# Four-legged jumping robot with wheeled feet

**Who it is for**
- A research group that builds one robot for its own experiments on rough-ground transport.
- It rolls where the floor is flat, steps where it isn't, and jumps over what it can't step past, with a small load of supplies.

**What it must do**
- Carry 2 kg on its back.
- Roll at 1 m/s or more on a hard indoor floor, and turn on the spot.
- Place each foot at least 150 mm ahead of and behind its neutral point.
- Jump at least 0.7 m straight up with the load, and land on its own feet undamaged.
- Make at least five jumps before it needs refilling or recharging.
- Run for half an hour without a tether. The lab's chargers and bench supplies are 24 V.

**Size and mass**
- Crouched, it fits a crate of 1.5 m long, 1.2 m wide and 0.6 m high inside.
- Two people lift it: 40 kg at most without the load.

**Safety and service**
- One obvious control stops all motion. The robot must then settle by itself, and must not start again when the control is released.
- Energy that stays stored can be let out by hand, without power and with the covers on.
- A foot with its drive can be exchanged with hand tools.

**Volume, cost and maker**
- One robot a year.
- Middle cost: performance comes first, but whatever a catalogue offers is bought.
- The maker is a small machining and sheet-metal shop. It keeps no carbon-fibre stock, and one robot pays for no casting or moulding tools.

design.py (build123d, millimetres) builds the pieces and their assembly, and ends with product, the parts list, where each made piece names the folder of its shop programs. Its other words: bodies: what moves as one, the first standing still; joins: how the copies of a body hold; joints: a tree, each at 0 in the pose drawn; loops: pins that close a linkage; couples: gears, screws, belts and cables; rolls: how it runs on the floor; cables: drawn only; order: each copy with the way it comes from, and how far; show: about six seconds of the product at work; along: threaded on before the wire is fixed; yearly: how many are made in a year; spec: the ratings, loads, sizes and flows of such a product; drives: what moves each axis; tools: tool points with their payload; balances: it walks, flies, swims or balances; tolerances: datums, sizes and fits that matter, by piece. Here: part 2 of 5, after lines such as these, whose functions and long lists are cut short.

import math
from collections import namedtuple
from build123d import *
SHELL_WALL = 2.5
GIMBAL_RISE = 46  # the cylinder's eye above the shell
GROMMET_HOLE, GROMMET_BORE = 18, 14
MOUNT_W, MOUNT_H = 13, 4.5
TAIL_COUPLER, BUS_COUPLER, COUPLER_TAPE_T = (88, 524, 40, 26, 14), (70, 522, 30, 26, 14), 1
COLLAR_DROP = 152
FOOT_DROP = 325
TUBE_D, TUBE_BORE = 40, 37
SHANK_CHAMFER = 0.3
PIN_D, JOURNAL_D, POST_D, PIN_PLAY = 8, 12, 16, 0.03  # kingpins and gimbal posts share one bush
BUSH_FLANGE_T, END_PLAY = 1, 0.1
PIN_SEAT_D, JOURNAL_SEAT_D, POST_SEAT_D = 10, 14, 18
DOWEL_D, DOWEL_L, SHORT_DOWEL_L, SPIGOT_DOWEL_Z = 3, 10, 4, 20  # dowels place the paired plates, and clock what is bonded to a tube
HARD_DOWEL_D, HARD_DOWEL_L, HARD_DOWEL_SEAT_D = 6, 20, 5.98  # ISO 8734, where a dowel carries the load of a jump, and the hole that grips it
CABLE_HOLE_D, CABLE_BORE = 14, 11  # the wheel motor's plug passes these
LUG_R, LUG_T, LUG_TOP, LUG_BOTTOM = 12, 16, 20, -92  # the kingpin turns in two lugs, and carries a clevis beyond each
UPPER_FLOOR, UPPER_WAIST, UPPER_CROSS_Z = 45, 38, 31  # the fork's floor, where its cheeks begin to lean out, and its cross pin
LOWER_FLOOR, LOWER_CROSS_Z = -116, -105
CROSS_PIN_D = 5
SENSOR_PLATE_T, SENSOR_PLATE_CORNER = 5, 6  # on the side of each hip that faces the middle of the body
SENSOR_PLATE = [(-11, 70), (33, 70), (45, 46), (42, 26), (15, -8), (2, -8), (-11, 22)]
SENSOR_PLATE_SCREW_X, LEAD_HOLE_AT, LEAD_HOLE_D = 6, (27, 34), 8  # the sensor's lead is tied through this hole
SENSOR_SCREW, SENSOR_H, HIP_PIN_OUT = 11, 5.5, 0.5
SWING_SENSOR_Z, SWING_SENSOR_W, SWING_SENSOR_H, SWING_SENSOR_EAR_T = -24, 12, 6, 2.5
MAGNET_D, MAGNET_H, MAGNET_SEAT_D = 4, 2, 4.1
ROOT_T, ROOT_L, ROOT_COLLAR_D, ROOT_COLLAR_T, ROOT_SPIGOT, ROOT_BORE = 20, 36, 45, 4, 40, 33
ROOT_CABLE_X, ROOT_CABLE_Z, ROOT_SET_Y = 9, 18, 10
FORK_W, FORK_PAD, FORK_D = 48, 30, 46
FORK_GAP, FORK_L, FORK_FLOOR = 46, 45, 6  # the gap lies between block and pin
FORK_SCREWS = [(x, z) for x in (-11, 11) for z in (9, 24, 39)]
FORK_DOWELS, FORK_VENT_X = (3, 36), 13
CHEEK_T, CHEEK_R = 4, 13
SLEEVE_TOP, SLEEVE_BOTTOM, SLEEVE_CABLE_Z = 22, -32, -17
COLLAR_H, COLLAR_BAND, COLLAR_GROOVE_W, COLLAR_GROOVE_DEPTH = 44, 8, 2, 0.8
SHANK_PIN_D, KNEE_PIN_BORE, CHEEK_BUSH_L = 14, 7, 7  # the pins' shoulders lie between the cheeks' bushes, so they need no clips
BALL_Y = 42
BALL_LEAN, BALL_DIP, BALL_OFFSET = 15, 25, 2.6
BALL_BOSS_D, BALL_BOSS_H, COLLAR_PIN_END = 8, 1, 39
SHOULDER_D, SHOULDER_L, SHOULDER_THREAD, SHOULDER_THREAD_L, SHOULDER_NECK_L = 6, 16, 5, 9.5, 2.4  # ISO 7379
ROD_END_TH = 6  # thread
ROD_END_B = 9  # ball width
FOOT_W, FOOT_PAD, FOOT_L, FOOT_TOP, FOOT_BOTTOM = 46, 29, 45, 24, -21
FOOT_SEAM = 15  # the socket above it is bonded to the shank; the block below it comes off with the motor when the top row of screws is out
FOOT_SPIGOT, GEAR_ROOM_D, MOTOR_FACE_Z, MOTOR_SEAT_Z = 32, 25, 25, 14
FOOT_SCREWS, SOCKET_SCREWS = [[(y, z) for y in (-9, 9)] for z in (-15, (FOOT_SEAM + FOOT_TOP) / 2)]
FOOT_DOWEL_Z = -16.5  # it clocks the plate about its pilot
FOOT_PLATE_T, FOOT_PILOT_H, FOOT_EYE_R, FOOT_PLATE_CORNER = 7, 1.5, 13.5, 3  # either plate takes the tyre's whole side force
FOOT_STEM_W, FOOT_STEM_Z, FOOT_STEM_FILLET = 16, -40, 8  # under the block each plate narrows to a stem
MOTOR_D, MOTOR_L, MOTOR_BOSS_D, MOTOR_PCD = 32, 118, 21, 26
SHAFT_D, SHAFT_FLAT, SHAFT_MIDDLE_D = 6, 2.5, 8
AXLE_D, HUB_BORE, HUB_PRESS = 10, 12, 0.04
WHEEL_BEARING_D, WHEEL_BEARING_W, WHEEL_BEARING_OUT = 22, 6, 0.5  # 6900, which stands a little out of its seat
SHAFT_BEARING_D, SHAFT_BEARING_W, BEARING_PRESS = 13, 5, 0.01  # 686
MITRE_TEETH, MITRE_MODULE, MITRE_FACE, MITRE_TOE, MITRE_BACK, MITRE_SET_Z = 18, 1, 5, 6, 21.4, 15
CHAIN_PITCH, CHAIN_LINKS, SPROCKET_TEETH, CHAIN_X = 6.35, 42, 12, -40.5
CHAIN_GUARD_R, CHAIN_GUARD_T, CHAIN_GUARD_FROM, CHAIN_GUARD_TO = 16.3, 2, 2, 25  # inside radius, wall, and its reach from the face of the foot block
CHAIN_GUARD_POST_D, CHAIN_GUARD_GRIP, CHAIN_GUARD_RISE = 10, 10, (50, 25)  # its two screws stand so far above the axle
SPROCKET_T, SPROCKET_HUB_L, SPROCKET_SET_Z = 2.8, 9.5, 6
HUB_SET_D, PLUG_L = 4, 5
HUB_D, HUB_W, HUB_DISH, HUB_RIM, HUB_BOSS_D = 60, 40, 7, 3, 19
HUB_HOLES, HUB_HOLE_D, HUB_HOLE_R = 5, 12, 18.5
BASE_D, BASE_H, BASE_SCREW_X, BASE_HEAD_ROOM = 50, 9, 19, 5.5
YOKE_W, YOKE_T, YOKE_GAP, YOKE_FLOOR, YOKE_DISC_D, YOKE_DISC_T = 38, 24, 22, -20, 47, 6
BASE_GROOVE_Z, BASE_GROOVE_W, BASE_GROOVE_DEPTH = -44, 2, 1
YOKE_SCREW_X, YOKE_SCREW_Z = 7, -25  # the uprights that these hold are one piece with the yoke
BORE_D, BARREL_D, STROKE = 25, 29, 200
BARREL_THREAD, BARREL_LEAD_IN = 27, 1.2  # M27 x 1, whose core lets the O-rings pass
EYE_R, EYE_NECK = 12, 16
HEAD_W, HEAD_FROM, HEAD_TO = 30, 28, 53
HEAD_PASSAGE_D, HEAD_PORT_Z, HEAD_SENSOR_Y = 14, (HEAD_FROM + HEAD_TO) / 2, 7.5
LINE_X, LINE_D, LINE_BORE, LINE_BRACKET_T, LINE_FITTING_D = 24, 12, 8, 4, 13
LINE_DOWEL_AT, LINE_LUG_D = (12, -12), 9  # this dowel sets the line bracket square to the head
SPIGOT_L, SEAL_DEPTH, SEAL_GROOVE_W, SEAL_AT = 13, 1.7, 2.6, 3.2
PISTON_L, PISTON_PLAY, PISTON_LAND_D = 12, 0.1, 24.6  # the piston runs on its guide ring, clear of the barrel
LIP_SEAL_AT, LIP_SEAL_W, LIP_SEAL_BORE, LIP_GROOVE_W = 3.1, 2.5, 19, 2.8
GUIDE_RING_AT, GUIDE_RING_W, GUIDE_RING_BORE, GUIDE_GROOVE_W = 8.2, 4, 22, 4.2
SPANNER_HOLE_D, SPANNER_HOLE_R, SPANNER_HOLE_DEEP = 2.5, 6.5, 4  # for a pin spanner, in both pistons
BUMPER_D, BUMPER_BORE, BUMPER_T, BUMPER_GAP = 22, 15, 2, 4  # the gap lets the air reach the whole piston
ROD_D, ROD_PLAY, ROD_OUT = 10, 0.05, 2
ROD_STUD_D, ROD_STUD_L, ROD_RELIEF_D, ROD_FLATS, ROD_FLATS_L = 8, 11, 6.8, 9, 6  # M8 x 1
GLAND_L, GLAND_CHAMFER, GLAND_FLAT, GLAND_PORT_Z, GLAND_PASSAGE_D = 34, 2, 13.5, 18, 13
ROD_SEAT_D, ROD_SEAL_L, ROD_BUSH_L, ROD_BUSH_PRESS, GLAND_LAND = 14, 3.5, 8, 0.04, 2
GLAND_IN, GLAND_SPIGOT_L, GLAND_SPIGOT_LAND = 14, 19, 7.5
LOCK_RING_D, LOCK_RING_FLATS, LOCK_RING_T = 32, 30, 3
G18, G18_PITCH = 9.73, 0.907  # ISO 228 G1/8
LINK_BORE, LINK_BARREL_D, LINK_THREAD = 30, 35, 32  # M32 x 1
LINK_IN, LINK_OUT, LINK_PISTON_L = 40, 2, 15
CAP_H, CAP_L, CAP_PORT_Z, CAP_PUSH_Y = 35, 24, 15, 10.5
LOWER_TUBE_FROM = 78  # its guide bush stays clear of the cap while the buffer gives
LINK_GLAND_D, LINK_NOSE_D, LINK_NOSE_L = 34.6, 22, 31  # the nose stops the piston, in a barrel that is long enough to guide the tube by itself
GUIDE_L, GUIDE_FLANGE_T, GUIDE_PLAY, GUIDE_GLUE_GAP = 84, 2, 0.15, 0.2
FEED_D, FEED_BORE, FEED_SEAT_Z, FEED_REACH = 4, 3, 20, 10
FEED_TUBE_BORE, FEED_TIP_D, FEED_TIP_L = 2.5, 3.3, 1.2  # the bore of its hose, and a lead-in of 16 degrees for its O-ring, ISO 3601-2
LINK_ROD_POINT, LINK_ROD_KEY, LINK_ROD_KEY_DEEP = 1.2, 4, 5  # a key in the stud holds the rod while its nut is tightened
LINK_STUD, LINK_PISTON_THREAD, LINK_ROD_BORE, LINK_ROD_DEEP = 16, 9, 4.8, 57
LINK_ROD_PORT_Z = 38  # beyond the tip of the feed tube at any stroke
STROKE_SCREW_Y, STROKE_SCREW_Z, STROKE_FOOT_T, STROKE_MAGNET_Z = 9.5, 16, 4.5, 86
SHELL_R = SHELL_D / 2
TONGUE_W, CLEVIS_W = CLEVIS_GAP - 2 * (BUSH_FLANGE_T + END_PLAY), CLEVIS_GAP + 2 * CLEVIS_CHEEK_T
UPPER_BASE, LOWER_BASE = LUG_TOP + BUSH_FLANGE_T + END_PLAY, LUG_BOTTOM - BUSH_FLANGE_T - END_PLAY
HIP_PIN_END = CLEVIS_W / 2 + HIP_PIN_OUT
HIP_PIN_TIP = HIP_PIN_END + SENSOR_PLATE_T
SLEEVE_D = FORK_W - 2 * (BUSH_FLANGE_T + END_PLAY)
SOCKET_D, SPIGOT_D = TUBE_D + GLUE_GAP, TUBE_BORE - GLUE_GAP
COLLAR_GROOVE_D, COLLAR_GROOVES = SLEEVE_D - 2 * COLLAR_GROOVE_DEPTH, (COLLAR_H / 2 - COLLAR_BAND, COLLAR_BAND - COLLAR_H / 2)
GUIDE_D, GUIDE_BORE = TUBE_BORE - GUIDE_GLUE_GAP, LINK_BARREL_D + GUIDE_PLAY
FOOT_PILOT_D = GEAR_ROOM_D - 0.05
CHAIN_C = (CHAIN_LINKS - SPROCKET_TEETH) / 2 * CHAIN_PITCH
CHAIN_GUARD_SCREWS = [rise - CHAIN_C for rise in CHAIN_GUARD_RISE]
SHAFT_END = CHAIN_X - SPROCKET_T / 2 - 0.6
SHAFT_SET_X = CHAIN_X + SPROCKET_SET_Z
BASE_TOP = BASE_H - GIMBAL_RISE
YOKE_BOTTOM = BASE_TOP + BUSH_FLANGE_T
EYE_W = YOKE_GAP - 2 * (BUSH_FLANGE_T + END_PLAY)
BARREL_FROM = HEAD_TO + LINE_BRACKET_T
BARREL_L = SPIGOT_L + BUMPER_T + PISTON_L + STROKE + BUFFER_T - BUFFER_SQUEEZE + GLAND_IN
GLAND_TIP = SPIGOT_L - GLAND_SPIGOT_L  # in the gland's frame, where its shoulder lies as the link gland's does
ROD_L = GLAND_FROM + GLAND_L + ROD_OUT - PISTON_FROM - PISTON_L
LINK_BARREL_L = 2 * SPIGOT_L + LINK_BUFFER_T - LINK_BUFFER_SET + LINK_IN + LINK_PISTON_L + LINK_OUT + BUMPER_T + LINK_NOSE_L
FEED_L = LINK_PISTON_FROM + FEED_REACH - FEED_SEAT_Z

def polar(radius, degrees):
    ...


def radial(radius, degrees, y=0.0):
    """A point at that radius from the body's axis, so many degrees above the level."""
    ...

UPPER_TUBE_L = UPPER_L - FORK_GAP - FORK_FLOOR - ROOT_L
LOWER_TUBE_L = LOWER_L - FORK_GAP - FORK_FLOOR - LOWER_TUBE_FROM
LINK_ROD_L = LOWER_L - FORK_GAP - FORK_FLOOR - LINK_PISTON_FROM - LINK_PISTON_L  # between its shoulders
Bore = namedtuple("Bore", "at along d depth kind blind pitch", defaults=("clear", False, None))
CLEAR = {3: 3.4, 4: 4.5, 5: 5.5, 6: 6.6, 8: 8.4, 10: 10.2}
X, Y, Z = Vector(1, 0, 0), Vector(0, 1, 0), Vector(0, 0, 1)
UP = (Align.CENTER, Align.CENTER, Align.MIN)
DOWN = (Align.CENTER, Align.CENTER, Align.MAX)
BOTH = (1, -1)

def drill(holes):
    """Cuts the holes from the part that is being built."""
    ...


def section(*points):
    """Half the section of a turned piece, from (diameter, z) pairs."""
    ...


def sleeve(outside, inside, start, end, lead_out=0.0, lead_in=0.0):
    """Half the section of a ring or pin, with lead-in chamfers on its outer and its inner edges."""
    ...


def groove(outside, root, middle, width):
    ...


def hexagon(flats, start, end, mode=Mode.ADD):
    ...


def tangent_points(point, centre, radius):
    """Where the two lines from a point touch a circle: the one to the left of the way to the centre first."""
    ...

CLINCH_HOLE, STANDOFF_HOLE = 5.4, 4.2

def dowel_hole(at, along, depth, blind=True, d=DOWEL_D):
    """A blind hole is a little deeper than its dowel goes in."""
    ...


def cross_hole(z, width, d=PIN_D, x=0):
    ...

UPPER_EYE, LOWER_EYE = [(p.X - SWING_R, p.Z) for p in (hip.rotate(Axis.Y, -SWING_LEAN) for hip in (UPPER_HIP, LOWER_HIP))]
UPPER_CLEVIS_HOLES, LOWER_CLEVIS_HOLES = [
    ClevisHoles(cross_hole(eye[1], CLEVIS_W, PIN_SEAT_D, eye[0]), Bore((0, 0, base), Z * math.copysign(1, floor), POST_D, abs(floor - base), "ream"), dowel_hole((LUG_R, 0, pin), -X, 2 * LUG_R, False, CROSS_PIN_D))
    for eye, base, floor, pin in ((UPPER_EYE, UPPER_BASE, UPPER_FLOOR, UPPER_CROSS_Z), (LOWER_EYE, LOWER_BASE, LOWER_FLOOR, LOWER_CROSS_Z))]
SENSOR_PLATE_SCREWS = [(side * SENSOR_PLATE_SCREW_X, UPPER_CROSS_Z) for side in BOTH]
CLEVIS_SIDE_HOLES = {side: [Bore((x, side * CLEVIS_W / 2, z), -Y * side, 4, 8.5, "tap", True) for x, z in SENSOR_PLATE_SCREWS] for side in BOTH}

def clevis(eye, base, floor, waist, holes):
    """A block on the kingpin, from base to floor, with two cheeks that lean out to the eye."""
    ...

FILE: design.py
def make_upper_clevis():
    """Both sides are tapped for the sensor plate, so that it serves all four hips."""
    with BuildPart() as fork:
        add(clevis(UPPER_EYE, UPPER_BASE, UPPER_FLOOR, UPPER_WAIST, UPPER_CLEVIS_HOLES))
        fillet(fork.edges().filter_by(Axis.Y).sort_by_distance((LUG_R, 0, UPPER_WAIST))[0], LUG_R)
        drill(CLEVIS_SIDE_HOLES[1] + CLEVIS_SIDE_HOLES[-1])
    return fork.part


def make_lower_clevis():
    with BuildPart() as fork:
        add(clevis(LOWER_EYE, LOWER_BASE, LOWER_FLOOR, LOWER_FLOOR, LOWER_CLEVIS_HOLES))
        fillet(fork.edges().filter_by(Axis.X).group_by(Axis.Z)[-1], LUG_R)
    return fork.part


KINGPIN_CROSS_HOLES = [dowel_hole((-POST_D / 2, 0, z), X, POST_D, False, CROSS_PIN_D) for z in (UPPER_CROSS_Z, LOWER_CROSS_Z)]
KINGPIN_MAGNET_HOLE = Bore((-POST_D / 2, 0, SWING_SENSOR_Z), X, MAGNET_SEAT_D, MAGNET_H + 0.4, "flat")


def make_kingpin():
    """Ground like a piston rod, with room for its chrome."""
    with BuildPart() as pin:
        revolve(sleeve(POST_D - ROD_PLAY, 0, LOWER_FLOOR, UPPER_FLOOR, 0.5), Axis.Z)
        drill([*KINGPIN_CROSS_HOLES, KINGPIN_MAGNET_HOLE])
    return pin.part


SENSOR_PLATE_HOLES = [*[Bore((UPPER_EYE[0] + side * SENSOR_SCREW, UPPER_EYE[1], SENSOR_PLATE_T), -Z, 3, SENSOR_PLATE_T, "tap") for side in BOTH],
                      *[Bore((x, y, SENSOR_PLATE_T), -Z, CLEAR[4], SENSOR_PLATE_T) for x, y in SENSOR_PLATE_SCREWS]]


def sensor_plate_outline():
    with BuildSketch() as plate:
        Polygon(*SENSOR_PLATE[::-1], align=None)
        fillet(plate.vertices(), SENSOR_PLATE_CORNER)
        for at, d in ((UPPER_EYE, PIN_D + 1), (LEAD_HOLE_AT, LEAD_HOLE_D)):
            with Locations(at):
                Circle(d / 2, mode=Mode.SUBTRACT)
    return plate.sketch


def make_sensor_plate():
    with BuildPart() as plate:
        extrude(sensor_plate_outline(), SENSOR_PLATE_T)
        drill(SENSOR_PLATE_HOLES)
    return plate.part


def make_hip_pin():
    """Of the upper link; it reaches through the sensor plate with its magnet."""
    with BuildPart() as pin:
        revolve(sleeve(PIN_D - PIN_PLAY, 0, -HIP_PIN_END, HIP_PIN_TIP, 0.5), Axis.Z)
        drill([Bore((0, 0, HIP_PIN_TIP), -Z, MAGNET_SEAT_D, MAGNET_H, "flat")])
    return pin.part


def make_link_pin():
    with BuildPart() as pin:
        revolve(sleeve(PIN_D - PIN_PLAY, 0, -HIP_PIN_END, HIP_PIN_END, 0.5), Axis.Z)
    return pin.part


# ================================================================ Links and shank

def tube(outside, inside, length, holes=()):
    with BuildPart() as piece:
        with BuildSketch():
            Circle(outside / 2)
            Circle(inside / 2, mode=Mode.SUBTRACT)
        extrude(amount=length)
        drill(holes)
    return piece.part


def dowel_holes_across(z, outside, inside):
    return [dowel_hole((0, side * outside / 2, z), -Y * side, (outside - inside) / 2 + 0.5, False) for side in BOTH]


FORK_DOWEL_IN = FORK_DOWELS[1] - FORK_FLOOR  # from the end of the tube
UPPER_TUBE_HOLES = [hole for z in (SPIGOT_DOWEL_Z, UPPER_TUBE_L - FORK_DOWEL_IN) for hole in dowel_holes_across(z, TUBE_D, TUBE_BORE)]
LOWER_TUBE_HOLES = [*dowel_holes_across(LOWER_TUBE_L - FORK_DOWEL_IN, TUBE_D, TUBE_BORE), Bore((-TUBE_D / 2, 0, STROKE_MAGNET_Z - LOWER_TUBE_FROM), X, MAGNET_SEAT_D, MAGNET_H + 1)]


def make_upper_tube():
    return tube(TUBE_D, TUBE_BORE, UPPER_TUBE_L, UPPER_TUBE_HOLES)


def make_lower_tube():
    return tube(TUBE_D, TUBE_BORE, LOWER_TUBE_L, LOWER_TUBE_HOLES)


ROOT_PIN_HOLE = cross_hole(0, TONGUE_W)
ROOT_CABLE_HOLE = Bore((ROOT_CABLE_X, 0, ROOT_L + ROOT_COLLAR_T), -Z, CABLE_HOLE_D, ROOT_L + ROOT_COLLAR_T - ROOT_CABLE_Z, "clear", True)
ROOT_SET_HOLE = Bore((ROOT_T / 2, ROOT_SET_Y, 0), -X, 4, ROOT_T / 2 - 2, "tap")
ROOT_DOWEL_HOLES = dowel_holes_across(ROOT_L + SPIGOT_DOWEL_Z, SPIGOT_D, ROOT_BORE)


def make_link_root():
    shoulder, end = ROOT_L - ROOT_COLLAR_T, ROOT_L + ROOT_SPIGOT
    with BuildPart() as root:
        revolve(section((0, shoulder), (ROOT_COLLAR_D, shoulder), (ROOT_COLLAR_D, ROOT_L), (SPIGOT_D, ROOT_L), (SPIGOT_D, end - 0.5), (SPIGOT_D - 1, end),
                        (ROOT_BORE, end), (ROOT_BORE, ROOT_L + ROOT_COLLAR_T), (0, ROOT_L + ROOT_COLLAR_T)), Axis.Z)
        with BuildSketch(Plane.XZ):
            Circle(ROOT_T / 2)
            Rectangle(ROOT_T, shoulder, align=(Align.CENTER, Align.MIN))
        extrude(amount=TONGUE_W / 2, both=True)
        drill([ROOT_PIN_HOLE, ROOT_CABLE_HOLE, ROOT_SET_HOLE, *ROOT_DOWEL_HOLES])
    return root.part


FORK_SIDE_HOLES = [Bore((x, side * FORK_W / 2, -z), -Y * side, 3, 9, "tap") for side in BOTH for x, z in FORK_SCREWS]
FORK_SOCKET = Bore((0, 0, -FORK_L), Z, SOCKET_D, FORK_L - FORK_FLOOR, "flat")
FORK_DOWEL_HOLES = [dowel_hole((0, side * FORK_W / 2, -z), -Y * side, DOWEL_L - CHEEK_T, z < FORK_FLOOR) for side in BOTH for z in FORK_DOWELS]
FORK_FLOOR_HOLES = [Bore((0, 0, -FORK_FLOOR), Z, CABLE_HOLE_D, FORK_FLOOR)]
ROD_FLOOR_HOLES = [Bore((x, 0, -FORK_FLOOR), Z, d, FORK_FLOOR) for x, d in ((0, CLEAR[8]), (FORK_VENT_X, 4))]


def fork_block_with(floor_holes):
    """z = 0 is the face toward the shank; the tube comes in from below."""
    corner = (FORK_PAD / 2, FORK_W / 2)
    touch = tangent_points(corner, (0, 0), FORK_D / 2)[0]
    with BuildPart() as block:
        with BuildSketch():
            Circle(FORK_D / 2)
            Polygon(touch, corner, (-corner[0], corner[1]), (-touch[0], touch[1]), (-touch[0], -touch[1]), (-corner[0], -corner[1]), (corner[0], -corner[1]), (touch[0], -touch[1]), align=None)
        extrude(amount=-FORK_L)
        drill([FORK_SOCKET, *floor_holes, *FORK_SIDE_HOLES, *FORK_DOWEL_HOLES])
    return block.part


def make_fork_block():
    return fork_block_with(FORK_FLOOR_HOLES)


def make_rod_block():
    return fork_block_with(ROD_FLOOR_HOLES)


CHEEK_HOLES = [Bore((0, 0, CHEEK_T), -Z, JOURNAL_SEAT_D, CHEEK_T, "ream"), *[Bore((x, -FORK_GAP - z, CHEEK_T), -Z, CLEAR[3], CHEEK_T) for x, z in FORK_SCREWS],
               *[dowel_hole((0, -FORK_GAP - z, CHEEK_T), -Z, CHEEK_T, False) for z in FORK_DOWELS]]


def fork_cheek_outline():
    corner, end = (FORK_PAD / 2, -FORK_GAP), -FORK_GAP - FORK_L
    touch = tangent_points(corner, (0, 0), CHEEK_R)[1]
    with BuildSketch() as cheek:
        Circle(CHEEK_R)
        Polygon(touch, (-touch[0], touch[1]), (-corner[0], corner[1]), (-corner[0], end), (corner[0], end), corner, align=None)
        fillet(cheek.vertices().group_by(Axis.Y)[0], 2)
    return cheek.sketch


def make_fork_cheek():
    with BuildPart() as cheek:
        extrude(fork_cheek_outline(), CHEEK_T)
        drill(CHEEK_HOLES)
    return cheek.part


SHANK_CABLE_HOLE = Bore((-SLEEVE_D / 2, 0, SLEEVE_CABLE_Z), X, CABLE_HOLE_D, 10)
SLEEVE_PIN_HOLE = cross_hole(0, SLEEVE_D, SHANK_PIN_D)
COLLAR_DOWEL_HOLE = dowel_hole((-SLEEVE_D / 2, 0, 0), X, (SLEEVE_D - TUBE_BORE) / 2 + 1, False, HARD_DOWEL_SEAT_D)  # its dowel keeps the collar pin from turning
SHANK_HOLES = [SHANK_CABLE_HOLE, *[cross_hole(z, TUBE_D, SHANK_PIN_D) for z in (0, -COLLAR_DROP)], COLLAR_DOWEL_HOLE._replace(at=(-SLEEVE_D / 2, 0, -COLLAR_DROP), d=HARD_DOWEL_D),
               *dowel_holes_across(SPIGOT_DOWEL_Z - FOOT_DROP, TUBE_D, TUBE_BORE)]


def make_shank_tube():
    with BuildPart() as shank:
        revolve(sleeve(TUBE_D, TUBE_BORE, -FOOT_DROP, SLEEVE_TOP, SHANK_CHAMFER, SHANK_CHAMFER), Axis.Z)
        drill(SHANK_HOLES)
    return shank.part


def make_knee_sleeve():
    with BuildPart() as knee:
        revolve(sleeve(SLEEVE_D, SOCKET_D, SLEEVE_BOTTOM, SLEEVE_TOP, 0.5, 0.5), Axis.Z)
        drill([SLEEVE_PIN_HOLE, SHANK_CABLE_HOLE])
    return knee.part


def make_shank_collar():
    with BuildPart() as collar:
        revolve(sleeve(SLEEVE_D, SOCKET_D, -COLLAR_H / 2, COLLAR_H / 2, 0.5, 0.5), Axis.Z)
        for z in COLLAR_GROOVES:
            revolve(groove(SLEEVE_D, COLLAR_GROOVE_D, z, COLLAR_GROOVE_W), Axis.Z, mode=Mode.SUBTRACT)
        drill([SLEEVE_PIN_HOLE, COLLAR_DOWEL_HOLE])
    return collar.part


KNEE_PIN_END = FORK_W / 2 - BUSH_FLANGE_T + CHEEK_BUSH_L
KNEE_PIN_HOLE = Bore((0, 0, KNEE_PIN_END), -Z, KNEE_PIN_BORE, 2 * KNEE_PIN_END)
# The collar pin's frame has x the way that its screws lean. Each stands in a close bore, and its head clamps the ball before its shoulder seats
BALLS = {side: Plane((BALL_OFFSET, 0, side * BALL_Y), x_dir=radial(1, -side * BALL_LEAN), z_dir=radial(1, side * (90 - BALL_LEAN))) for side in BOTH}
BALL_SEATS = {side: ball.offset(-ROD_END_B / 2) for side, ball in BALLS.items()}
COLLAR_SEAT_L = SHOULDER_L - ROD_END_B + 0.5
COLLAR_THREAD_L = COLLAR_SEAT_L + SHOULDER_THREAD_L + 1.5
COLLAR_PIN_HOLES = {side: [Bore(seat.origin, -seat.z_dir, SHOULDER_D, COLLAR_SEAT_L, "flat"), Bore(seat.origin, -seat.z_dir, SHOULDER_THREAD, COLLAR_THREAD_L, "tap", True)]
                    for side, seat in BALL_SEATS.items()}
COLLAR_KEY_HOLE = dowel_hole(Vector(*polar(SHANK_PIN_D / 2, 180 - BALL_DIP)), Vector(*polar(1, -BALL_DIP)), HARD_DOWEL_L - (SLEEVE_D - SHANK_PIN_D) / 2, d=HARD_DOWEL_D)


def shank_pin(end, holes):
    with BuildPart() as pin:
        revolve(sleeve(JOURNAL_D - PIN_PLAY, 0, -end, end, 0.3), Axis.Z)
        revolve(sleeve(SHANK_PIN_D - PIN_PLAY, 0, -SLEEVE_D / 2, SLEEVE_D / 2, 0.3), Axis.Z)
        drill(holes)
    return pin.part


def make_knee_pin():
    return shank_pin(KNEE_PIN_END, [KNEE_PIN_HOLE])


def make_collar_pin():
    with BuildPart() as pin:
        add(shank_pin(COLLAR_PIN_END, [COLLAR_KEY_HOLE]))
        for side, seat in BALL_SEATS.items():
            with Locations(seat.offset(-BALL_BOSS_H)):
                Cylinder(JOURNAL_D, JOURNAL_D, align=UP, mode=Mode.SUBTRACT)
                Cylinder(BALL_BOSS_D / 2, BALL_BOSS_H, align=UP)
            drill(COLLAR_PIN_HOLES[side])
    return pin.part


# ================================================================ Foot

FOOT_SIDE_HOLES, SOCKET_SIDE_HOLES = [[Bore((side * FOOT_W / 2, y, z), -X * side, 4, depth, "tap", blind) for side in BOTH for y, z in screws]
                                      for screws, depth, blind in ((FOOT_SCREWS, 8.5, True), (SOCKET_SCREWS, 13, False))]
FOOT_DOWEL_HOLES = [dowel_hole((side * FOOT_W / 2, 0, FOOT_DOWEL_Z), -X * side, DOWEL_L / 2) for side in BOTH]
MOTOR_SCREWS = [(0, side * MOTOR_PCD / 2) for side in BOTH]
FOOT_ACCESS_HOLES = [Bore((x, y, FOOT_BOTTOM), Z, 6, MOTOR_SEAT_Z - FOOT_BOTTOM, "flat") for x, y in MOTOR_SCREWS]
GEAR_WAY = Bore((0, 0, MOTOR_FACE_Z), -Z, MOTOR_BOSS_D + 0.1, MOTOR_FACE_Z - 6, "flat")  # it centres the motor, and lets its gear pass
MOTOR_SCREW_HOLES = [Bore((x, y, MOTOR_FACE_Z), -Z, CLEAR[3], MOTOR_FACE_Z - MOTOR_SEAT_Z) for x, y in MOTOR_SCREWS]
MOTOR_ROOM = Bore((0, 0, FOOT_TOP + FOOT_SPIGOT), -Z, MOTOR_D + 0.6, FOOT_TOP + FOOT_SPIGOT - FOOT_SEAM, "flat")
MOTOR_PILOT_D = MOTOR_ROOM.d - 0.05
FOOT_SPIGOT_HOLES = dowel_holes_across(FOOT_TOP + SPIGOT_DOWEL_Z, SPIGOT_D, MOTOR_ROOM.d)
GEAR_ROOM = Bore((FOOT_W / 2, 0, 0), -X, GEAR_ROOM_D, FOOT_W, "ream")


def foot_outline(z):
    with BuildSketch(Plane.XY.offset(z)) as outline:
        with BuildLine():
            for side in BOTH:
                ThreePointArc((-FOOT_W / 2, side * FOOT_PAD / 2), (0, side * FOOT_L / 2), (FOOT_W / 2, side * FOOT_PAD / 2))
                Line((side * FOOT_W / 2, -FOOT_PAD / 2), (side * FOOT_W / 2, FOOT_PAD / 2))
        make_face()
    return outline.sketch


def make_foot_block():
    with BuildPart() as block:
        extrude(foot_outline(FOOT_BOTTOM), FOOT_SEAM - FOOT_BOTTOM, dir=Z)
        with Locations((0, 0, FOOT_SEAM)):
            Cylinder(MOTOR_PILOT_D / 2, MOTOR_FACE_Z - FOOT_SEAM, align=UP)
        drill([GEAR_WAY, *MOTOR_SCREW_HOLES, *FOOT_ACCESS_HOLES, GEAR_ROOM, *FOOT_SIDE_HOLES, *FOOT_DOWEL_HOLES])
    return block.part


def make_foot_socket():
    with BuildPart() as socket:
        extrude(foot_outline(FOOT_SEAM), FOOT_TOP - FOOT_SEAM, dir=Z)
        with Locations((0, 0, FOOT_TOP)):
            Cylinder(SPIGOT_D / 2, FOOT_SPIGOT, align=UP)
        drill([MOTOR_ROOM, *SOCKET_SIDE_HOLES, *FOOT_SPIGOT_HOLES])
    return socket.part


FOOT_PLATE_SEATS = [Bore((0, 0, -FOOT_PILOT_H), Z, SHAFT_BEARING_D - BEARING_PRESS, SHAFT_BEARING_W, "flat"),
                    Bore((0, -CHAIN_C, -FOOT_PILOT_H), Z, WHEEL_BEARING_D - BEARING_PRESS, WHEEL_BEARING_W - WHEEL_BEARING_OUT, "flat")]
FOOT_PLATE_HOLES = [*[Bore((0, y, -FOOT_PILOT_H), Z, d - 2.5, FOOT_PLATE_T + FOOT_PILOT_H) for y, d in ((0, SHAFT_BEARING_D), (-CHAIN_C, WHEEL_BEARING_D))],
                    *[Bore((x, y, 0), Z, CLEAR[4], FOOT_PLATE_T) for x, y in FOOT_SCREWS + SOCKET_SCREWS], dowel_hole((0, FOOT_DOWEL_Z, 0), Z, FOOT_PLATE_T, False),
                    *[Bore((0, y, 0), Z, 3, FOOT_PLATE_T, "tap") for y in CHAIN_GUARD_SCREWS]]  # for the chain guard, on the inner plate


def make_foot_plate():
    """z = 0 is the face that lies on the foot block."""
    edge = [(FOOT_STEM_W / 2, -CHAIN_C), (FOOT_STEM_W / 2, FOOT_STEM_Z), (FOOT_PAD / 2, FOOT_BOTTOM), (FOOT_PAD / 2, FOOT_TOP)]
    with BuildPart() as plate:
        with BuildSketch() as outline:
            with Locations((0, -CHAIN_C)):
                Circle(FOOT_EYE_R)
            Polygon(*edge, *[(-x, y) for x, y in reversed(edge)], align=None)
            fillet(outline.vertices().filter_by_position(Axis.Y, 1 - CHAIN_C, FOOT_STEM_Z + 1), FOOT_STEM_FILLET)
            fillet(outline.vertices().group_by(Axis.Y)[-1], FOOT_PLATE_CORNER)
        extrude(amount=FOOT_PLATE_T)
        Cylinder(FOOT_PILOT_D / 2, FOOT_PILOT_H, align=DOWN)
        with Locations((0, -CHAIN_C)):
            Cylinder(FOOT_EYE_R, FOOT_PILOT_H, align=DOWN)
        drill(FOOT_PLATE_SEATS + FOOT_PLATE_HOLES)
    return plate.part


CHAIN_GUARD_HOLES = [*[Bore((0, y, CHAIN_GUARD_TO), -Z, CLEAR[3], CHAIN_GUARD_TO - FOOT_PLATE_T) for y in CHAIN_GUARD_SCREWS],
                     *[Bore((0, y, CHAIN_GUARD_TO), -Z, 6.2, CHAIN_GUARD_TO - FOOT_PLATE_T - CHAIN_GUARD_GRIP, "flat") for y in CHAIN_GUARD_SCREWS],
                     *[Bore((x, y, CHAIN_GUARD_TO), -Z, 8.4, CHAIN_GUARD_TO - CHAIN_GUARD_FROM) for x, y in SOCKET_SCREWS]]  # way to the screws that free the foot


def chain_guard_slot(radius, start, end, mode=Mode.ADD):
    with BuildSketch(Plane.XY.offset(start)) as slot:
        with Locations((0, -CHAIN_C / 2)):
            SlotCenterToCenter(CHAIN_C, 2 * radius, rotation=90)
    extrude(slot.sketch, end - start, mode=mode)


def make_chain_guard():
    """In the frame of the inner foot plate: a cup over the chain, on two posts between its runs."""
    with BuildPart() as guard:
        chain_guard_slot(CHAIN_GUARD_R + CHAIN_GUARD_T, CHAIN_GUARD_FROM, CHAIN_GUARD_TO)
        chain_guard_slot(CHAIN_GUARD_R, CHAIN_GUARD_FROM, CHAIN_GUARD_TO - CHAIN_GUARD_T, Mode.SUBTRACT)
        with Locations((0, 0, CHAIN_GUARD_FROM)):  # room for the plate's upper end and its screw heads
            Box(FOOT_PAD + 1, FOOT_PAD, FOOT_PLATE_T + 2.5 - CHAIN_GUARD_FROM, align=(Align.CENTER, Align.MIN, Align.MIN), mode=Mode.SUBTRACT)
        with Locations(*[(0, y, FOOT_PLATE_T) for y in CHAIN_GUARD_SCREWS]):
            Cylinder(CHAIN_GUARD_POST_D / 2, CHAIN_GUARD_TO - FOOT_PLATE_T, align=UP)
        drill(CHAIN_GUARD_HOLES)
    return guard.part


SHAFT_SHOULDER = FOOT_W / 2 - FOOT_PILOT_H - END_PLAY
AXLE_SHOULDER = SHAFT_SHOULDER - WHEEL_BEARING_OUT
SHAFT_OUTER_END = FOOT_W / 2 + FOOT_PLATE_T - 0.5
FLAT_L = 6
COUNTERSHAFT_FLATS, AXLE_FLATS = (SHAFT_SET_X, MITRE_SET_Z), (SHAFT_SET_X,)


def set_screw_flats(places):
    with Locations(*[(SHAFT_FLAT + 1, 0, z) for z in places]):
        Box(2, SHAFT_D, FLAT_L, mode=Mode.SUBTRACT)


def make_countershaft():
    with BuildPart() as shaft:
        revolve(sleeve(SHAFT_D, 0, SHAFT_END, SHAFT_OUTER_END, 0.4), Axis.Z)
        revolve(sleeve(SHAFT_MIDDLE_D, 0, -SHAFT_SHOULDER, MITRE_TOE), Axis.Z)
        set_screw_flats(COUNTERSHAFT_FLATS)
    return shaft.part


def make_wheel_axle():
    with BuildPart() as axle:
        revolve(sleeve(SHAFT_D, 0, SHAFT_END, 0, 0.4), Axis.Z)
        revolve(sleeve(AXLE_D, 0, CHAIN_X + SPROCKET_HUB_L, SHAFT_OUTER_END, 0.4), Axis.Z)
        revolve(sleeve(HUB_BORE + HUB_PRESS, 0, -AXLE_SHOULDER, AXLE_SHOULDER, 0.3), Axis.Z)
        set_screw_flats(AXLE_FLATS)
    return axle.part


HUB_LIGHTENING = [Bore((*polar(HUB_HOLE_R, 360 / HUB_HOLES * k), HUB_W / 2 - HUB_DISH), -Z, HUB_HOLE_D, HUB_W - 2 * HUB_DISH) for k in range(HUB_HOLES)]


def make_wheel_hub():
    with BuildPart() as hub:
        revolve(sleeve(HUB_D, HUB_BORE, -HUB_W / 2, HUB_W / 2, 0.5, 0.5), Axis.Z)
        for start in (-HUB_W / 2, HUB_W / 2 - HUB_DISH):
            revolve(sleeve(HUB_D - 2 * HUB_RIM, HUB_BOSS_D, start, start + HUB_DISH), Axis.Z, mode=Mode.SUBTRACT)
        drill(HUB_LIGHTENING)
    return hub.part


# ================================================================ Gimbal

BASE_UNDERSIDE = -GIMBAL_RISE - 3
POST_END = YOKE_FLOOR + END_PLAY
POST_HOLE = Bore((0, 0, POST_END), -Z, 6, 10.5, "tap", True)
BASE_HOLES = [hole for side in BOTH for hole in (Bore((side * BASE_SCREW_X, 0, BASE_TOP), -Z, CLEAR[5], BASE_TOP - BASE_UNDERSIDE), Bore((side * BASE_SCREW_X, 0, BASE_TOP), -Z, 9.5, BASE_HEAD_ROOM, "flat"))]


def make_gimbal_base():
    with BuildPart() as base:
        revolve(section((0, BASE_UNDERSIDE), (BASE_D, BASE_UNDERSIDE), (BASE_D, BASE_TOP - 0.3), (BASE_D - 0.6, BASE_TOP), (0, BASE_TOP)), Axis.Z)
        revolve(sleeve(POST_D - PIN_PLAY, 0, BASE_TOP - 1, POST_END, 0.5), Axis.Z)
        revolve(groove(BASE_D, BASE_D - 2 * BASE_GROOVE_DEPTH, BASE_GROOVE_Z, BASE_GROOVE_W), Axis.Z, mode=Mode.SUBTRACT)
        with Locations((0, 0, -GIMBAL_RISE - SHELL_R)):
            Cylinder(SHELL_R, BASE_D + 2, rotation=(90, 0, 0), mode=Mode.SUBTRACT)  # saddle on the shell
        drill([*BASE_HOLES, POST_HOLE])
    return base.part


YOKE_SET_Y = (YOKE_W + YOKE_GAP) / 4
YOKE_POST_HOLE = Bore((0, 0, YOKE_FLOOR), -Z, POST_SEAT_D, YOKE_FLOOR - YOKE_BOTTOM, "ream")
YOKE_PIN_HOLE = cross_hole(0, YOKE_W)
YOKE_SET_HOLES = [Bore((-YOKE_T / 2, side * YOKE_SET_Y, 0), X, 4, YOKE_T / 2 - 2, "tap") for side in BOTH]
YOKE_FACE_HOLES = [Bore((k * YOKE_SCREW_X, side * YOKE_W / 2, YOKE_SCREW_Z), -Y * side, 3, 9, "tap", True) for side in BOTH for k in BOTH]

def make_gimbal_yoke():
    with BuildPart() as yoke:
        with BuildSketch(Plane.XZ):
            Circle(YOKE_T / 2)
            Rectangle(YOKE_T, -YOKE_BOTTOM, align=(Align.CENTER, Align.MAX))
        extrude(amount=YOKE_W / 2, both=True)
        with Locations((0, 0, YOKE_BOTTOM)):
            Cylinder(YOKE_DISC_D / 2, YOKE_DISC_T, align=UP)
        with Locations((0, 0, YOKE_FLOOR)):
            Box(YOKE_DISC_D, YOKE_GAP, YOKE_DISC_D, align=UP, mode=Mode.SUBTRACT)
        drill([YOKE_POST_HOLE, YOKE_PIN_HOLE, *YOKE_SET_HOLES, *YOKE_FACE_HOLES])
    return yoke.part


def make_gimbal_pin():
    with BuildPart() as pin:
        revolve(sleeve(PIN_D - PIN_PLAY, 0, -YOKE_W / 2, YOKE_W / 2, 0.5), Axis.Z)
    return pin.part


# ================================================================ Cylinders

THREAD_RELIEF, THREAD_DEPTH, SPIGOT_LAND = 1.5, 1.1, 6.5


def spigot(bore, thread, tip, way, plain=0.0, length=SPIGOT_L, land_l=SPIGOT_LAND):
    """The end that screws into a barrel: from its tip a land with the O-ring's groove, the thread, and a relief or a plain seat before the shoulder."""
    land, root, last = bore - PISTON_PLAY, bore - 2 * SEAL_DEPTH, length + plain
    points = [(0, 0), (land - 0.6, 0), (land, 0.3), (land, SEAL_AT - SEAL_GROOVE_W / 2), (root, SEAL_AT - SEAL_GROOVE_W / 2), (root, SEAL_AT + SEAL_GROOVE_W / 2),
              (land, SEAL_AT + SEAL_GROOVE_W / 2), (land, land_l - 0.5), (thread, land_l)]
    points += [(thread, last)] if plain else [(thread, last - THREAD_RELIEF), (thread - 1.5, last - THREAD_RELIEF), (thread - 1.5, last)]
    return section(*[(d, tip + way * z) for d, z in points + [(0, last)]])


HEAD_TIP = BARREL_FROM + SPIGOT_L
HEAD_PASSAGE = Bore((0, 0, HEAD_TIP), -Z, HEAD_PASSAGE_D, HEAD_TIP - HEAD_PORT_Z + 7, "clear", True)
HEAD_EYE_HOLE = cross_hole(0, EYE_W, PIN_SEAT_D)
HEAD_PORTS = [Bore((-HEAD_W / 2, 0, HEAD_PORT_Z), X, G18, 11, "tap", False, G18_PITCH), Bore((HEAD_W / 2, HEAD_SENSOR_Y, HEAD_PORT_Z), -X, 5, 12.5, "tap", True)]
HEAD_DOWEL_HOLE = dowel_hole((*LINE_DOWEL_AT, HEAD_TO), -Z, DOWEL_L - LINE_BRACKET_T)


def make_cylinder_head():
    with BuildPart() as head:
        with BuildSketch(Plane.XZ) as eye:
            Circle(EYE_R)
            Rectangle(EYE_NECK, HEAD_FROM, align=(Align.CENTER, Align.MIN))
            with Locations((0, HEAD_FROM)):
                Rectangle(HEAD_W, 1, align=(Align.CENTER, Align.MIN))
            fillet(eye.vertices().filter_by(lambda v: abs(abs(v.X) - EYE_NECK / 2) < 0.01), 6.5)
        extrude(amount=EYE_W / 2, both=True)
        with Locations((0, 0, HEAD_FROM)):
            Box(HEAD_W, HEAD_W, HEAD_TO - HEAD_FROM, align=UP)
        revolve(spigot(BORE_D, BARREL_THREAD, HEAD_TIP, -1, LINE_BRACKET_T), Axis.Z)
        drill([HEAD_PASSAGE, HEAD_EYE_HOLE, *HEAD_PORTS, HEAD_DOWEL_HOLE])
    return head.part


LINE_BRACKET_HOLES = [Bore((LINE_X, 0, LINE_BRACKET_T), -Z, 8, LINE_BRACKET_T, "tap", False, 1), dowel_hole((*LINE_DOWEL_AT, LINE_BRACKET_T), -Z, LINE_BRACKET_T, False)]


def line_bracket_outline():
    with BuildSketch() as plate:
        Circle(HEAD_W / 2 + 2)
        SlotCenterPoint((LINE_X / 2, 0), (LINE_X, 0), LINE_FITTING_D + 1)
        with Locations(LINE_DOWEL_AT):
            Circle(LINE_LUG_D / 2)
        fillet(plate.vertices().filter_by(lambda v: v.X > 0 and abs(math.hypot(v.X, v.Y) - HEAD_W / 2 - 2) < 0.01), 1)
        Circle((BARREL_THREAD + 0.3) / 2, mode=Mode.SUBTRACT)
    return plate.sketch


def make_line_bracket():
    with BuildPart() as bracket:
        extrude(line_bracket_outline(), LINE_BRACKET_T)
        drill(LINE_BRACKET_HOLES)
    return bracket.part


BARREL_THREAD_L = SPIGOT_L - SPIGOT_LAND + 1


def barrel(outside, bore, thread, length):
    with BuildPart() as piece:
        revolve(sleeve(outside, bore, 0, length), Axis.Z)
        for end, way in ((0, 1), (length, -1)):
            mouth = [(0, 0), (thread, 0), (thread, BARREL_THREAD_L), (thread - THREAD_DEPTH, BARREL_THREAD_L), (bore, BARREL_THREAD_L + BARREL_LEAD_IN), (0, BARREL_THREAD_L + BARREL_LEAD_IN)]
            revolve(section(*[(d, end + way * z) for d, z in mouth]), Axis.Z, mode=Mode.SUBTRACT)
    return piece.part


def make_cylinder_barrel():
    return barrel(BARREL_D, BORE_D, BARREL_THREAD, BARREL_L)


def make_link_barrel():
    return barrel(LINK_BARREL_D, LINK_BORE, LINK_THREAD, LINK_BARREL_L)


ROD_SEAT_L = ROD_SEAL_L + ROD_BUSH_L
SEAL_FROM = GLAND_L - ROD_SEAT_L  # in both glands
GLAND_BORES = [Bore((0, 0, 0), Z, GLAND_PASSAGE_D, SEAL_FROM - GLAND_LAND, "flat"), Bore((0, 0, 0), Z, ROD_D + 0.5, GLAND_L), Bore((0, 0, GLAND_L), -Z, ROD_SEAT_D, ROD_SEAT_L, "flat")]
GLAND_PASSAGE = GLAND_BORES[0]._replace(at=(0, 0, GLAND_TIP), depth=GLAND_BORES[0].depth - GLAND_TIP)
GLAND_PORT = Bore((GLAND_FLAT, 0, GLAND_PORT_Z), -X, 5, GLAND_FLAT - 4.5, "tap")


def spanner_flats(across, start):
    """Cuts two flats from that height to the end of the part that is being built."""
    with Locations(*[(side * (across + BORE_D) / 2, 0, start) for side in BOTH]):
        Box(BORE_D, 2 * BORE_D, GLAND_L, align=UP, mode=Mode.SUBTRACT)


def make_cylinder_gland():
    with BuildPart() as gland:
        revolve(spigot(BORE_D, BARREL_THREAD, GLAND_TIP, 1, length=GLAND_SPIGOT_L, land_l=GLAND_SPIGOT_LAND), Axis.Z)
        revolve(section((0, SPIGOT_L), (BARREL_D, SPIGOT_L), (BARREL_D, GLAND_L - GLAND_CHAMFER), (BARREL_D - 2 * GLAND_CHAMFER, GLAND_L), (0, GLAND_L)), Axis.Z)
        spanner_flats(2 * GLAND_FLAT, SPIGOT_L)  # one is the seat of the elbow
        drill([GLAND_PASSAGE, *GLAND_BORES[1:], GLAND_PORT])
    return gland.part


def make_gland_lock_ring():
    with BuildPart() as ring:
        revolve(sleeve(LOCK_RING_D, BARREL_THREAD, 0, LOCK_RING_T), Axis.Z)
        spanner_flats(LOCK_RING_FLATS, 0)
    return ring.part


SPANNER_HOLES = [Bore((side * SPANNER_HOLE_R, 0, 0), Z, SPANNER_HOLE_D, SPANNER_HOLE_DEEP, "clear", True) for side in BOTH]
PISTON_THREAD = Bore((0, 0, PISTON_L), -Z, ROD_STUD_D, PISTON_L, "tap", False, 1)
PISTON_GROOVES = [(LIP_SEAL_BORE, LIP_SEAL_AT, LIP_GROOVE_W), (GUIDE_RING_BORE, GUIDE_RING_AT, GUIDE_GROOVE_W)]


def make_cylinder_piston():
    with BuildPart() as piston:
        revolve(sleeve(PISTON_LAND_D, 0, 0, PISTON_L, 0.5), Axis.Z)
        for root, middle, width in PISTON_GROOVES:
            revolve(groove(BORE_D, root, middle, width), Axis.Z, mode=Mode.SUBTRACT)
        drill([PISTON_THREAD, *SPANNER_HOLES])
    return piston.part


ROD_HOLE = Bore((0, 0, ROD_L), -Z, ROD_END_TH, 20.5, "tap", True)


def make_piston_rod():
    """z = 0 is the shoulder on the piston; the flats stay ahead of the rod seal."""
    with BuildPart() as rod:
        revolve(sleeve(ROD_STUD_D, 0, -ROD_STUD_L, ROD_D, 0.6), Axis.Z)
        revolve(groove(ROD_STUD_D, ROD_RELIEF_D, -THREAD_RELIEF / 2, THREAD_RELIEF), Axis.Z, mode=Mode.SUBTRACT)
        revolve(sleeve(ROD_D - ROD_PLAY, 0, 0, ROD_L, 0.3), Axis.Z)
        spanner_flats(ROD_FLATS, ROD_L - ROD_FLATS_L)
        drill([ROD_HOLE])
    return rod.part


def split_ring_outline(outside, inside):
    with BuildSketch() as ring:
        Circle(outside / 2)
        Circle(inside / 2, mode=Mode.SUBTRACT)
        Rectangle(BUMPER_GAP, outside, align=(Align.CENTER, Align.MIN), mode=Mode.SUBTRACT)
    return ring.sketch


def make_bumper():
    with BuildPart() as bumper:
        extrude(split_ring_outline(BUMPER_D, BUMPER_BORE), BUMPER_T)
    return bumper.part


CAP_TIP = CAP_L + SPIGOT_L
CAP_PIN_HOLE = cross_hole(0, TONGUE_W)
CAP_FEED_HOLES = [Bore((0, 0, CAP_TIP), -Z, FEED_D + 0.1, CAP_TIP - FEED_SEAT_Z, "flat"), Bore((0, 0, CAP_TIP), -Z, FEED_BORE, CAP_TIP - CAP_PORT_Z + 1, "clear", True)]
CAP_PUSH_HOLE = Bore((0, CAP_PUSH_Y, CAP_TIP), -Z, FEED_BORE, CAP_TIP - CAP_PORT_Z + 1, "clear", True)
CAP_PORTS = [hole for y in (0, CAP_PUSH_Y) for hole in (Bore((CAP_H / 2, y, CAP_PORT_Z), -X, FEED_BORE, CAP_H / 2 + 1, "clear", True), Bore((CAP_H / 2, y, CAP_PORT_Z), -X, 5, 6, "tap", True))]
CAP_SET_HOLE = Bore((-CAP_H / 2, 0, 0), X, 4, CAP_H / 2 - 2, "tap")
CAP_SENSOR_HOLES = [Bore((-CAP_H / 2, side * STROKE_SCREW_Y, STROKE_SCREW_Z), X, 3, 7, "tap", True) for side in BOTH]


def make_link_cap():
    with BuildPart() as cap:
        with BuildSketch(Plane.XZ):
            Circle(CAP_H / 2)
            Rectangle(CAP_H, CAP_L, align=(Align.CENTER, Align.MIN))
        extrude(amount=TONGUE_W / 2, both=True)
        revolve(spigot(LINK_BORE, LINK_THREAD, CAP_TIP, -1), Axis.Z)
        drill([CAP_PIN_HOLE, *CAP_FEED_HOLES, CAP_PUSH_HOLE, *CAP_PORTS, CAP_SET_HOLE, *CAP_SENSOR_HOLES])
    return cap.part


def make_feed_tube():
    with BuildPart() as feed:
        revolve(section((FEED_TUBE_BORE, 0), (FEED_D, 0), (FEED_D, FEED_L - FEED_TIP_L), (FEED_TIP_D, FEED_L), (FEED_TUBE_BORE, FEED_L)), Axis.Z)
    return feed.part


FEED_SEAL_D, FEED_SEAL_L = 7, 2.4
LINK_PISTON_HOLES = [Bore((0, 0, LINK_PISTON_L), -Z, ROD_STUD_D, LINK_PISTON_THREAD, "tap", False, 1), Bore((0, 0, LINK_PISTON_L), -Z, FEED_SEAL_D, LINK_PISTON_THREAD + FEED_SEAL_L, "flat"),
                     Bore((0, 0, LINK_PISTON_L), -Z, FEED_D + 0.2, LINK_PISTON_L)]


def make_link_piston():
    with BuildPart() as piston:
        revolve(sleeve(LINK_BORE - PISTON_PLAY, 0, 0, LINK_PISTON_L, 0.5), Axis.Z)
        revolve(groove(LINK_BORE, LINK_BORE - 2 * SEAL_DEPTH, LINK_PISTON_L / 2, SEAL_GROOVE_W), Axis.Z, mode=Mode.SUBTRACT)
        drill(LINK_PISTON_HOLES + SPANNER_HOLES)
    return piston.part


LINK_ROD_END = LINK_ROD_L + LINK_STUD
LINK_ROD_PASSAGE = Bore((0, 0, -LINK_PISTON_THREAD), Z, LINK_ROD_BORE, LINK_ROD_DEEP, "clear", True)
LINK_ROD_PORT = Bore((ROD_D / 2, 0, LINK_ROD_PORT_Z), -X, FEED_BORE, ROD_D)
LINK_ROD_KEY_HOLE = Bore((0, 0, LINK_ROD_END), -Z, LINK_ROD_KEY, LINK_ROD_KEY_DEEP + 2, "clear", True)


def make_link_rod():
    """z = 0 is the shoulder on the piston."""
    with BuildPart() as rod:
        revolve(sleeve(ROD_STUD_D, 0, LINK_ROD_POINT - LINK_PISTON_THREAD, LINK_ROD_END, 0.6), Axis.Z)
        revolve(sleeve(ROD_RELIEF_D, 0, -LINK_PISTON_THREAD, 0), Axis.Z)  # its point shuts in the feed tube's O-ring
        revolve(groove(ROD_STUD_D, ROD_RELIEF_D, -THREAD_RELIEF / 2, THREAD_RELIEF), Axis.Z, mode=Mode.SUBTRACT)
        revolve(sleeve(ROD_D - ROD_PLAY, 0, 0, LINK_ROD_L, 0.3), Axis.Z)
        drill([LINK_ROD_PASSAGE, LINK_ROD_PORT, LINK_ROD_KEY_HOLE])
        hexagon(LINK_ROD_KEY + 0.05, LINK_ROD_END - LINK_ROD_KEY_DEEP, LINK_ROD_END, Mode.SUBTRACT)
    return rod.part


LINK_GLAND_PASSAGE = Bore((0, 0, -LINK_NOSE_L), Z, GLAND_PASSAGE_D, LINK_NOSE_L + GLAND_BORES[0].depth, "flat")


def make_link_gland():
    with BuildPart() as gland:
        revolve(spigot(LINK_BORE, LINK_THREAD, 0, 1), Axis.Z)
        revolve(sleeve(LINK_GLAND_D, 0, SPIGOT_L, GLAND_L, 0.5), Axis.Z)
        Cylinder(LINK_NOSE_D / 2, LINK_NOSE_L, align=DOWN)
        spanner_flats(LINK_THREAD, SPIGOT_L)
        drill([LINK_GLAND_PASSAGE, *GLAND_BORES[1:]])
    return gland.part


def make_guide_bush():
    """z = 0 is the end of the lower tube, on which its flange stops."""
    with BuildPart() as bush:
        revolve(section((GUIDE_BORE + 1.6, -GUIDE_FLANGE_T), (TUBE_D, -GUIDE_FLANGE_T), (TUBE_D, 0), (GUIDE_D, 0), (GUIDE_D, GUIDE_L), (GUIDE_BORE + 0.6, GUIDE_L), (GUIDE_BORE, GUIDE_L - 0.3),
                        (GUIDE_BORE, 0.8 - GUIDE_FLANGE_T)), Axis.Z)
    return bush.part


# ================================================================ Bought parts

BUTTON_HEADS = {3: (5.7, 1.65, 2), 4: (7.6, 2.2, 2.5), 5: (9.5, 2.75, 3), 6: (10.5, 3.3, 4)}  # ISO 7380: diameter, height, key
CAP_HEADS = {3: (5.5, 3, 2.5), 5: (8.5, 5, 4), 6: (10, 6, 5)}  # ISO 4762
ELBOW_H, BARB_D, BARB_L = LINE_X - GLAND_FLAT, LINE_BORE + 0.8, 8
PUSH_ELBOW = dict(thread=G18, stud=6, flats=13, hose=8, height=14, reach=22)
LINK_ELBOW = dict(thread=5, stud=3.5, flats=8, hose=4, height=12, reach=18.5)
PRESSURE_SENSOR_H = 18
ROD_END_ROLL = 7  # the rod is free to turn; in the crouch its eye lies rolled so far on the ball
STEM_L, STEM_NUT_H = 14, 5
PILOT_HOSE_D, PUSH_IN = 4, 12  # the hoses at the vessel's pressure, and how deep they go into their fittings
FEED_FITTING_H, FEED_OUTLETS = 26, [polar(5.5, 120 * k) for k in range(3)]
SOCKET_H, POWER_SOCKET_H, POWER_FLANGE_D = 22, 30, 26
EAR_CLAMP_W, EAR_CLAMP_T, EAR_CLAMP_GRIP, EAR_W, EAR_H = 7, 0.6, 0.6, 5, 3
MOTOR_PLUG_D, MOTOR_PLUG_L, MOTOR_PLUG_AT = 10, 34, (12.5, 0, -34)
COUPLER_PLUG_OUT = 4
STROKE_BAR = (5, 12, 85)
NECK_GRIP = 1
KNEE_GROMMET_L = 6
STOP_DEEP, STOP_TRAVEL = 34, 4
GROMMET_FLANGE_D, GROMMET_FLANGE_T, GROMMET_L = 25, 1.5, SHELL_WALL - 0.1  # it ends inside the wall, so that the rings slide past


def turned(*points):
    with BuildPart() as piece:
        revolve(section(*points), Axis.Z)
    return piece.part


def shank_points(d, length):
    return (0, -length), (0.8 * d, -length), (d, 0.1 * d - length), (d, 0)


def make_button_screw(d, length):
    across, high, key = BUTTON_HEADS[d]
    with BuildPart() as screw:
        with BuildSketch(Plane.XZ):
            with BuildLine():
                ThreePointArc((across / 2, 0.15 * high), (0.39 * across, 0.68 * high), (0.23 * across, high))
                Polyline((0.23 * across, high), (0, high), (0, -length), (d / 2, -length), (d / 2, 0), (across / 2, 0), (across / 2, 0.15 * high))
            make_face()
        revolve(axis=Axis.Z)
        hexagon(key, 0.35 * high, high, Mode.SUBTRACT)
    return screw.part


def make_cap_screw(d, length):
    across, high, key = CAP_HEADS[d]
    with BuildPart() as screw:
        revolve(section(*shank_points(d, length), (across, 0), (across, 0.9 * high), (0.9 * across, high), (0, high)), Axis.Z)
        hexagon(key, 0.45 * high, high, Mode.SUBTRACT)
    return screw.part


def make_set_screw(d, length):
    with BuildPart() as screw:
        revolve(section(*shank_points(d, length), (0, 0)), Axis.Z)
        hexagon(d / 2, -0.39 * length, 0, Mode.SUBTRACT)
    return screw.part


def make_tapping_screw():
    return turned((0, -9.5), (0.6, -9.5), (2.9, -7.2), (2.9, 0), (5.5, 0), (5.5, 1.4), (3.6, 2.4), (0, 2.4))


def make_nut(d, flats, high, collar=0.0):
    with BuildPart() as nut:
        hexagon(flats, 0, high)
        if collar:
            revolve(section((0, high), (flats - 0.8, high), (flats - 2.6, high + collar), (0, high + collar)), Axis.Z)
        Cylinder(d / 2, high + collar, align=UP, mode=Mode.SUBTRACT)
    return nut.part


def make_shoulder_screw():
    """z = 0 is the end of the shoulder."""
    shoulder = SHOULDER_D - 0.02
    with BuildPart() as screw:
        revolve(section(*shank_points(SHOULDER_THREAD, SHOULDER_THREAD_L)[:3], (SHOULDER_THREAD, -SHOULDER_NECK_L), (3.9, -SHOULDER_NECK_L), (3.9, 0), (shoulder, 0), (shoulder, SHOULDER_L),
                        (10, SHOULDER_L), (10, SHOULDER_L + 4.1), (9.2, SHOULDER_L + 4.5), (0, SHOULDER_L + 4.5)), Axis.Z)
        hexagon(3, SHOULDER_L + 2.1, SHOULDER_L + 4.5, Mode.SUBTRACT)
    return screw.part


def make_dowel(d, length):
    with BuildPart() as dowel:
        revolve(sleeve(d, 0, 0, length, 0.3), Axis.Z)
    return dowel.part


def make_clinch_nut():
    return turned((4, -0.9), (CLINCH_HOLE, -0.9), (CLINCH_HOLE, 0), (7.9, 0), (7.9, 2), (4, 2))


def make_post(height):
    with BuildPart() as post:
        hexagon(7, 0, height)
        Cylinder(2, 8, align=DOWN)
        drill([Bore((0, 0, height), -Z, 4, 11, "flat")])
    return post.part


def make_flanged_bush(bore, outside, length, flange):
    """z = 0 is the underside of the flange."""
    return turned((bore, BUSH_FLANGE_T - length), (outside, BUSH_FLANGE_T - length), (outside, 0), (flange, 0), (flange, BUSH_FLANGE_T), (bore, BUSH_FLANGE_T))


def make_o_ring(bore, cord):
    with BuildPart() as ring:
        Torus((bore + cord) / 2, cord / 2)
    return ring.part


def make_magnet():
    return turned((0, 0), (MAGNET_D, 0), (MAGNET_D, MAGNET_H), (0, MAGNET_H))


def shell_surface():
    """Cuts the shell's round from a part that stands on it at z = 0."""
    with Locations((0, 0, -SHELL_R)):
        Cylinder(SHELL_R, BASE_D + 2, rotation=(90, 0, 0), mode=Mode.SUBTRACT)


def make_grommet():
    """Its flange follows the shell."""
    with BuildPart() as grommet:
        revolve(section((GROMMET_BORE, -1), (GROMMET_FLANGE_D, -1), (GROMMET_FLANGE_D, 0), (GROMMET_FLANGE_D - 2, GROMMET_FLANGE_T), (GROMMET_BORE + 1.5, GROMMET_FLANGE_T), (GROMMET_BORE, 0)), Axis.Z)
        shell_surface()
        revolve(sleeve(GROMMET_HOLE - 0.1, GROMMET_BORE, -GROMMET_L, 0), Axis.Z)
    return grommet.part


def make_knee_grommet():
    return tube(CABLE_HOLE_D - 0.1, CABLE_BORE, KNEE_GROMMET_L)


def make_tie_mount():
    """Its adhesive foam follows the shell."""
    with BuildPart() as mount:
        with Locations((0, 0, -1)):
            Box(MOUNT_W, MOUNT_W, 2.5, align=UP)
            Box(7, 7, MOUNT_H + 1, align=UP)
        with Locations((0, 0, 1.5)):
            Box(MOUNT_W, 3, 1.5, align=UP, mode=Mode.SUBTRACT)
        shell_surface()
    return mount.part


def make_coupler(width, length, height):
    """Two sockets side by side with their plugs, which face -y; its foam tape follows the shell."""
    with BuildPart() as coupler:
        with Locations((0, 0, -2 * COUPLER_TAPE_T)):
            Box(width, length, height + 2 * COUPLER_TAPE_T, align=UP)
        chamfer(coupler.edges().group_by(Axis.Z)[-1], 1.5)
        with Locations(*[(side * width / 4, -length / 2, height / 2) for side in BOTH]):
            Box(width / 2 - 4, 2 * COUPLER_PLUG_OUT, height - 4)
        shell_surface()
    return coupler.part


def make_line_plug(outside, cable_d, length):
    """A mated plug and socket in the run of a cable."""
    with BuildPart() as plug:
        revolve(sleeve(outside, cable_d, 0, length, 1.5), Axis.Z)
        revolve(groove(outside, outside - 1, length / 2, 1), Axis.Z, mode=Mode.SUBTRACT)
    return plug.part


def make_foot_plug():
    return turned((0, -1), (9, -1), (9, 0), (FOOT_ACCESS_HOLES[0].d + 0.4, 0), (FOOT_ACCESS_HOLES[0].d + 0.4, PLUG_L - 1), (5, PLUG_L), (0, PLUG_L))


def make_shank_cap():
    """z = 0 is the underside of its flange, on the end of the shank."""
    return turned((TUBE_BORE - 4, -5), (TUBE_BORE - 0.7, -5), (TUBE_BORE + 0.3, -4.5), (TUBE_BORE + 0.3, 0), (44, 0), (44, 1), (42, 2), (0, 2), (0, 0), (TUBE_BORE - 4, 0))
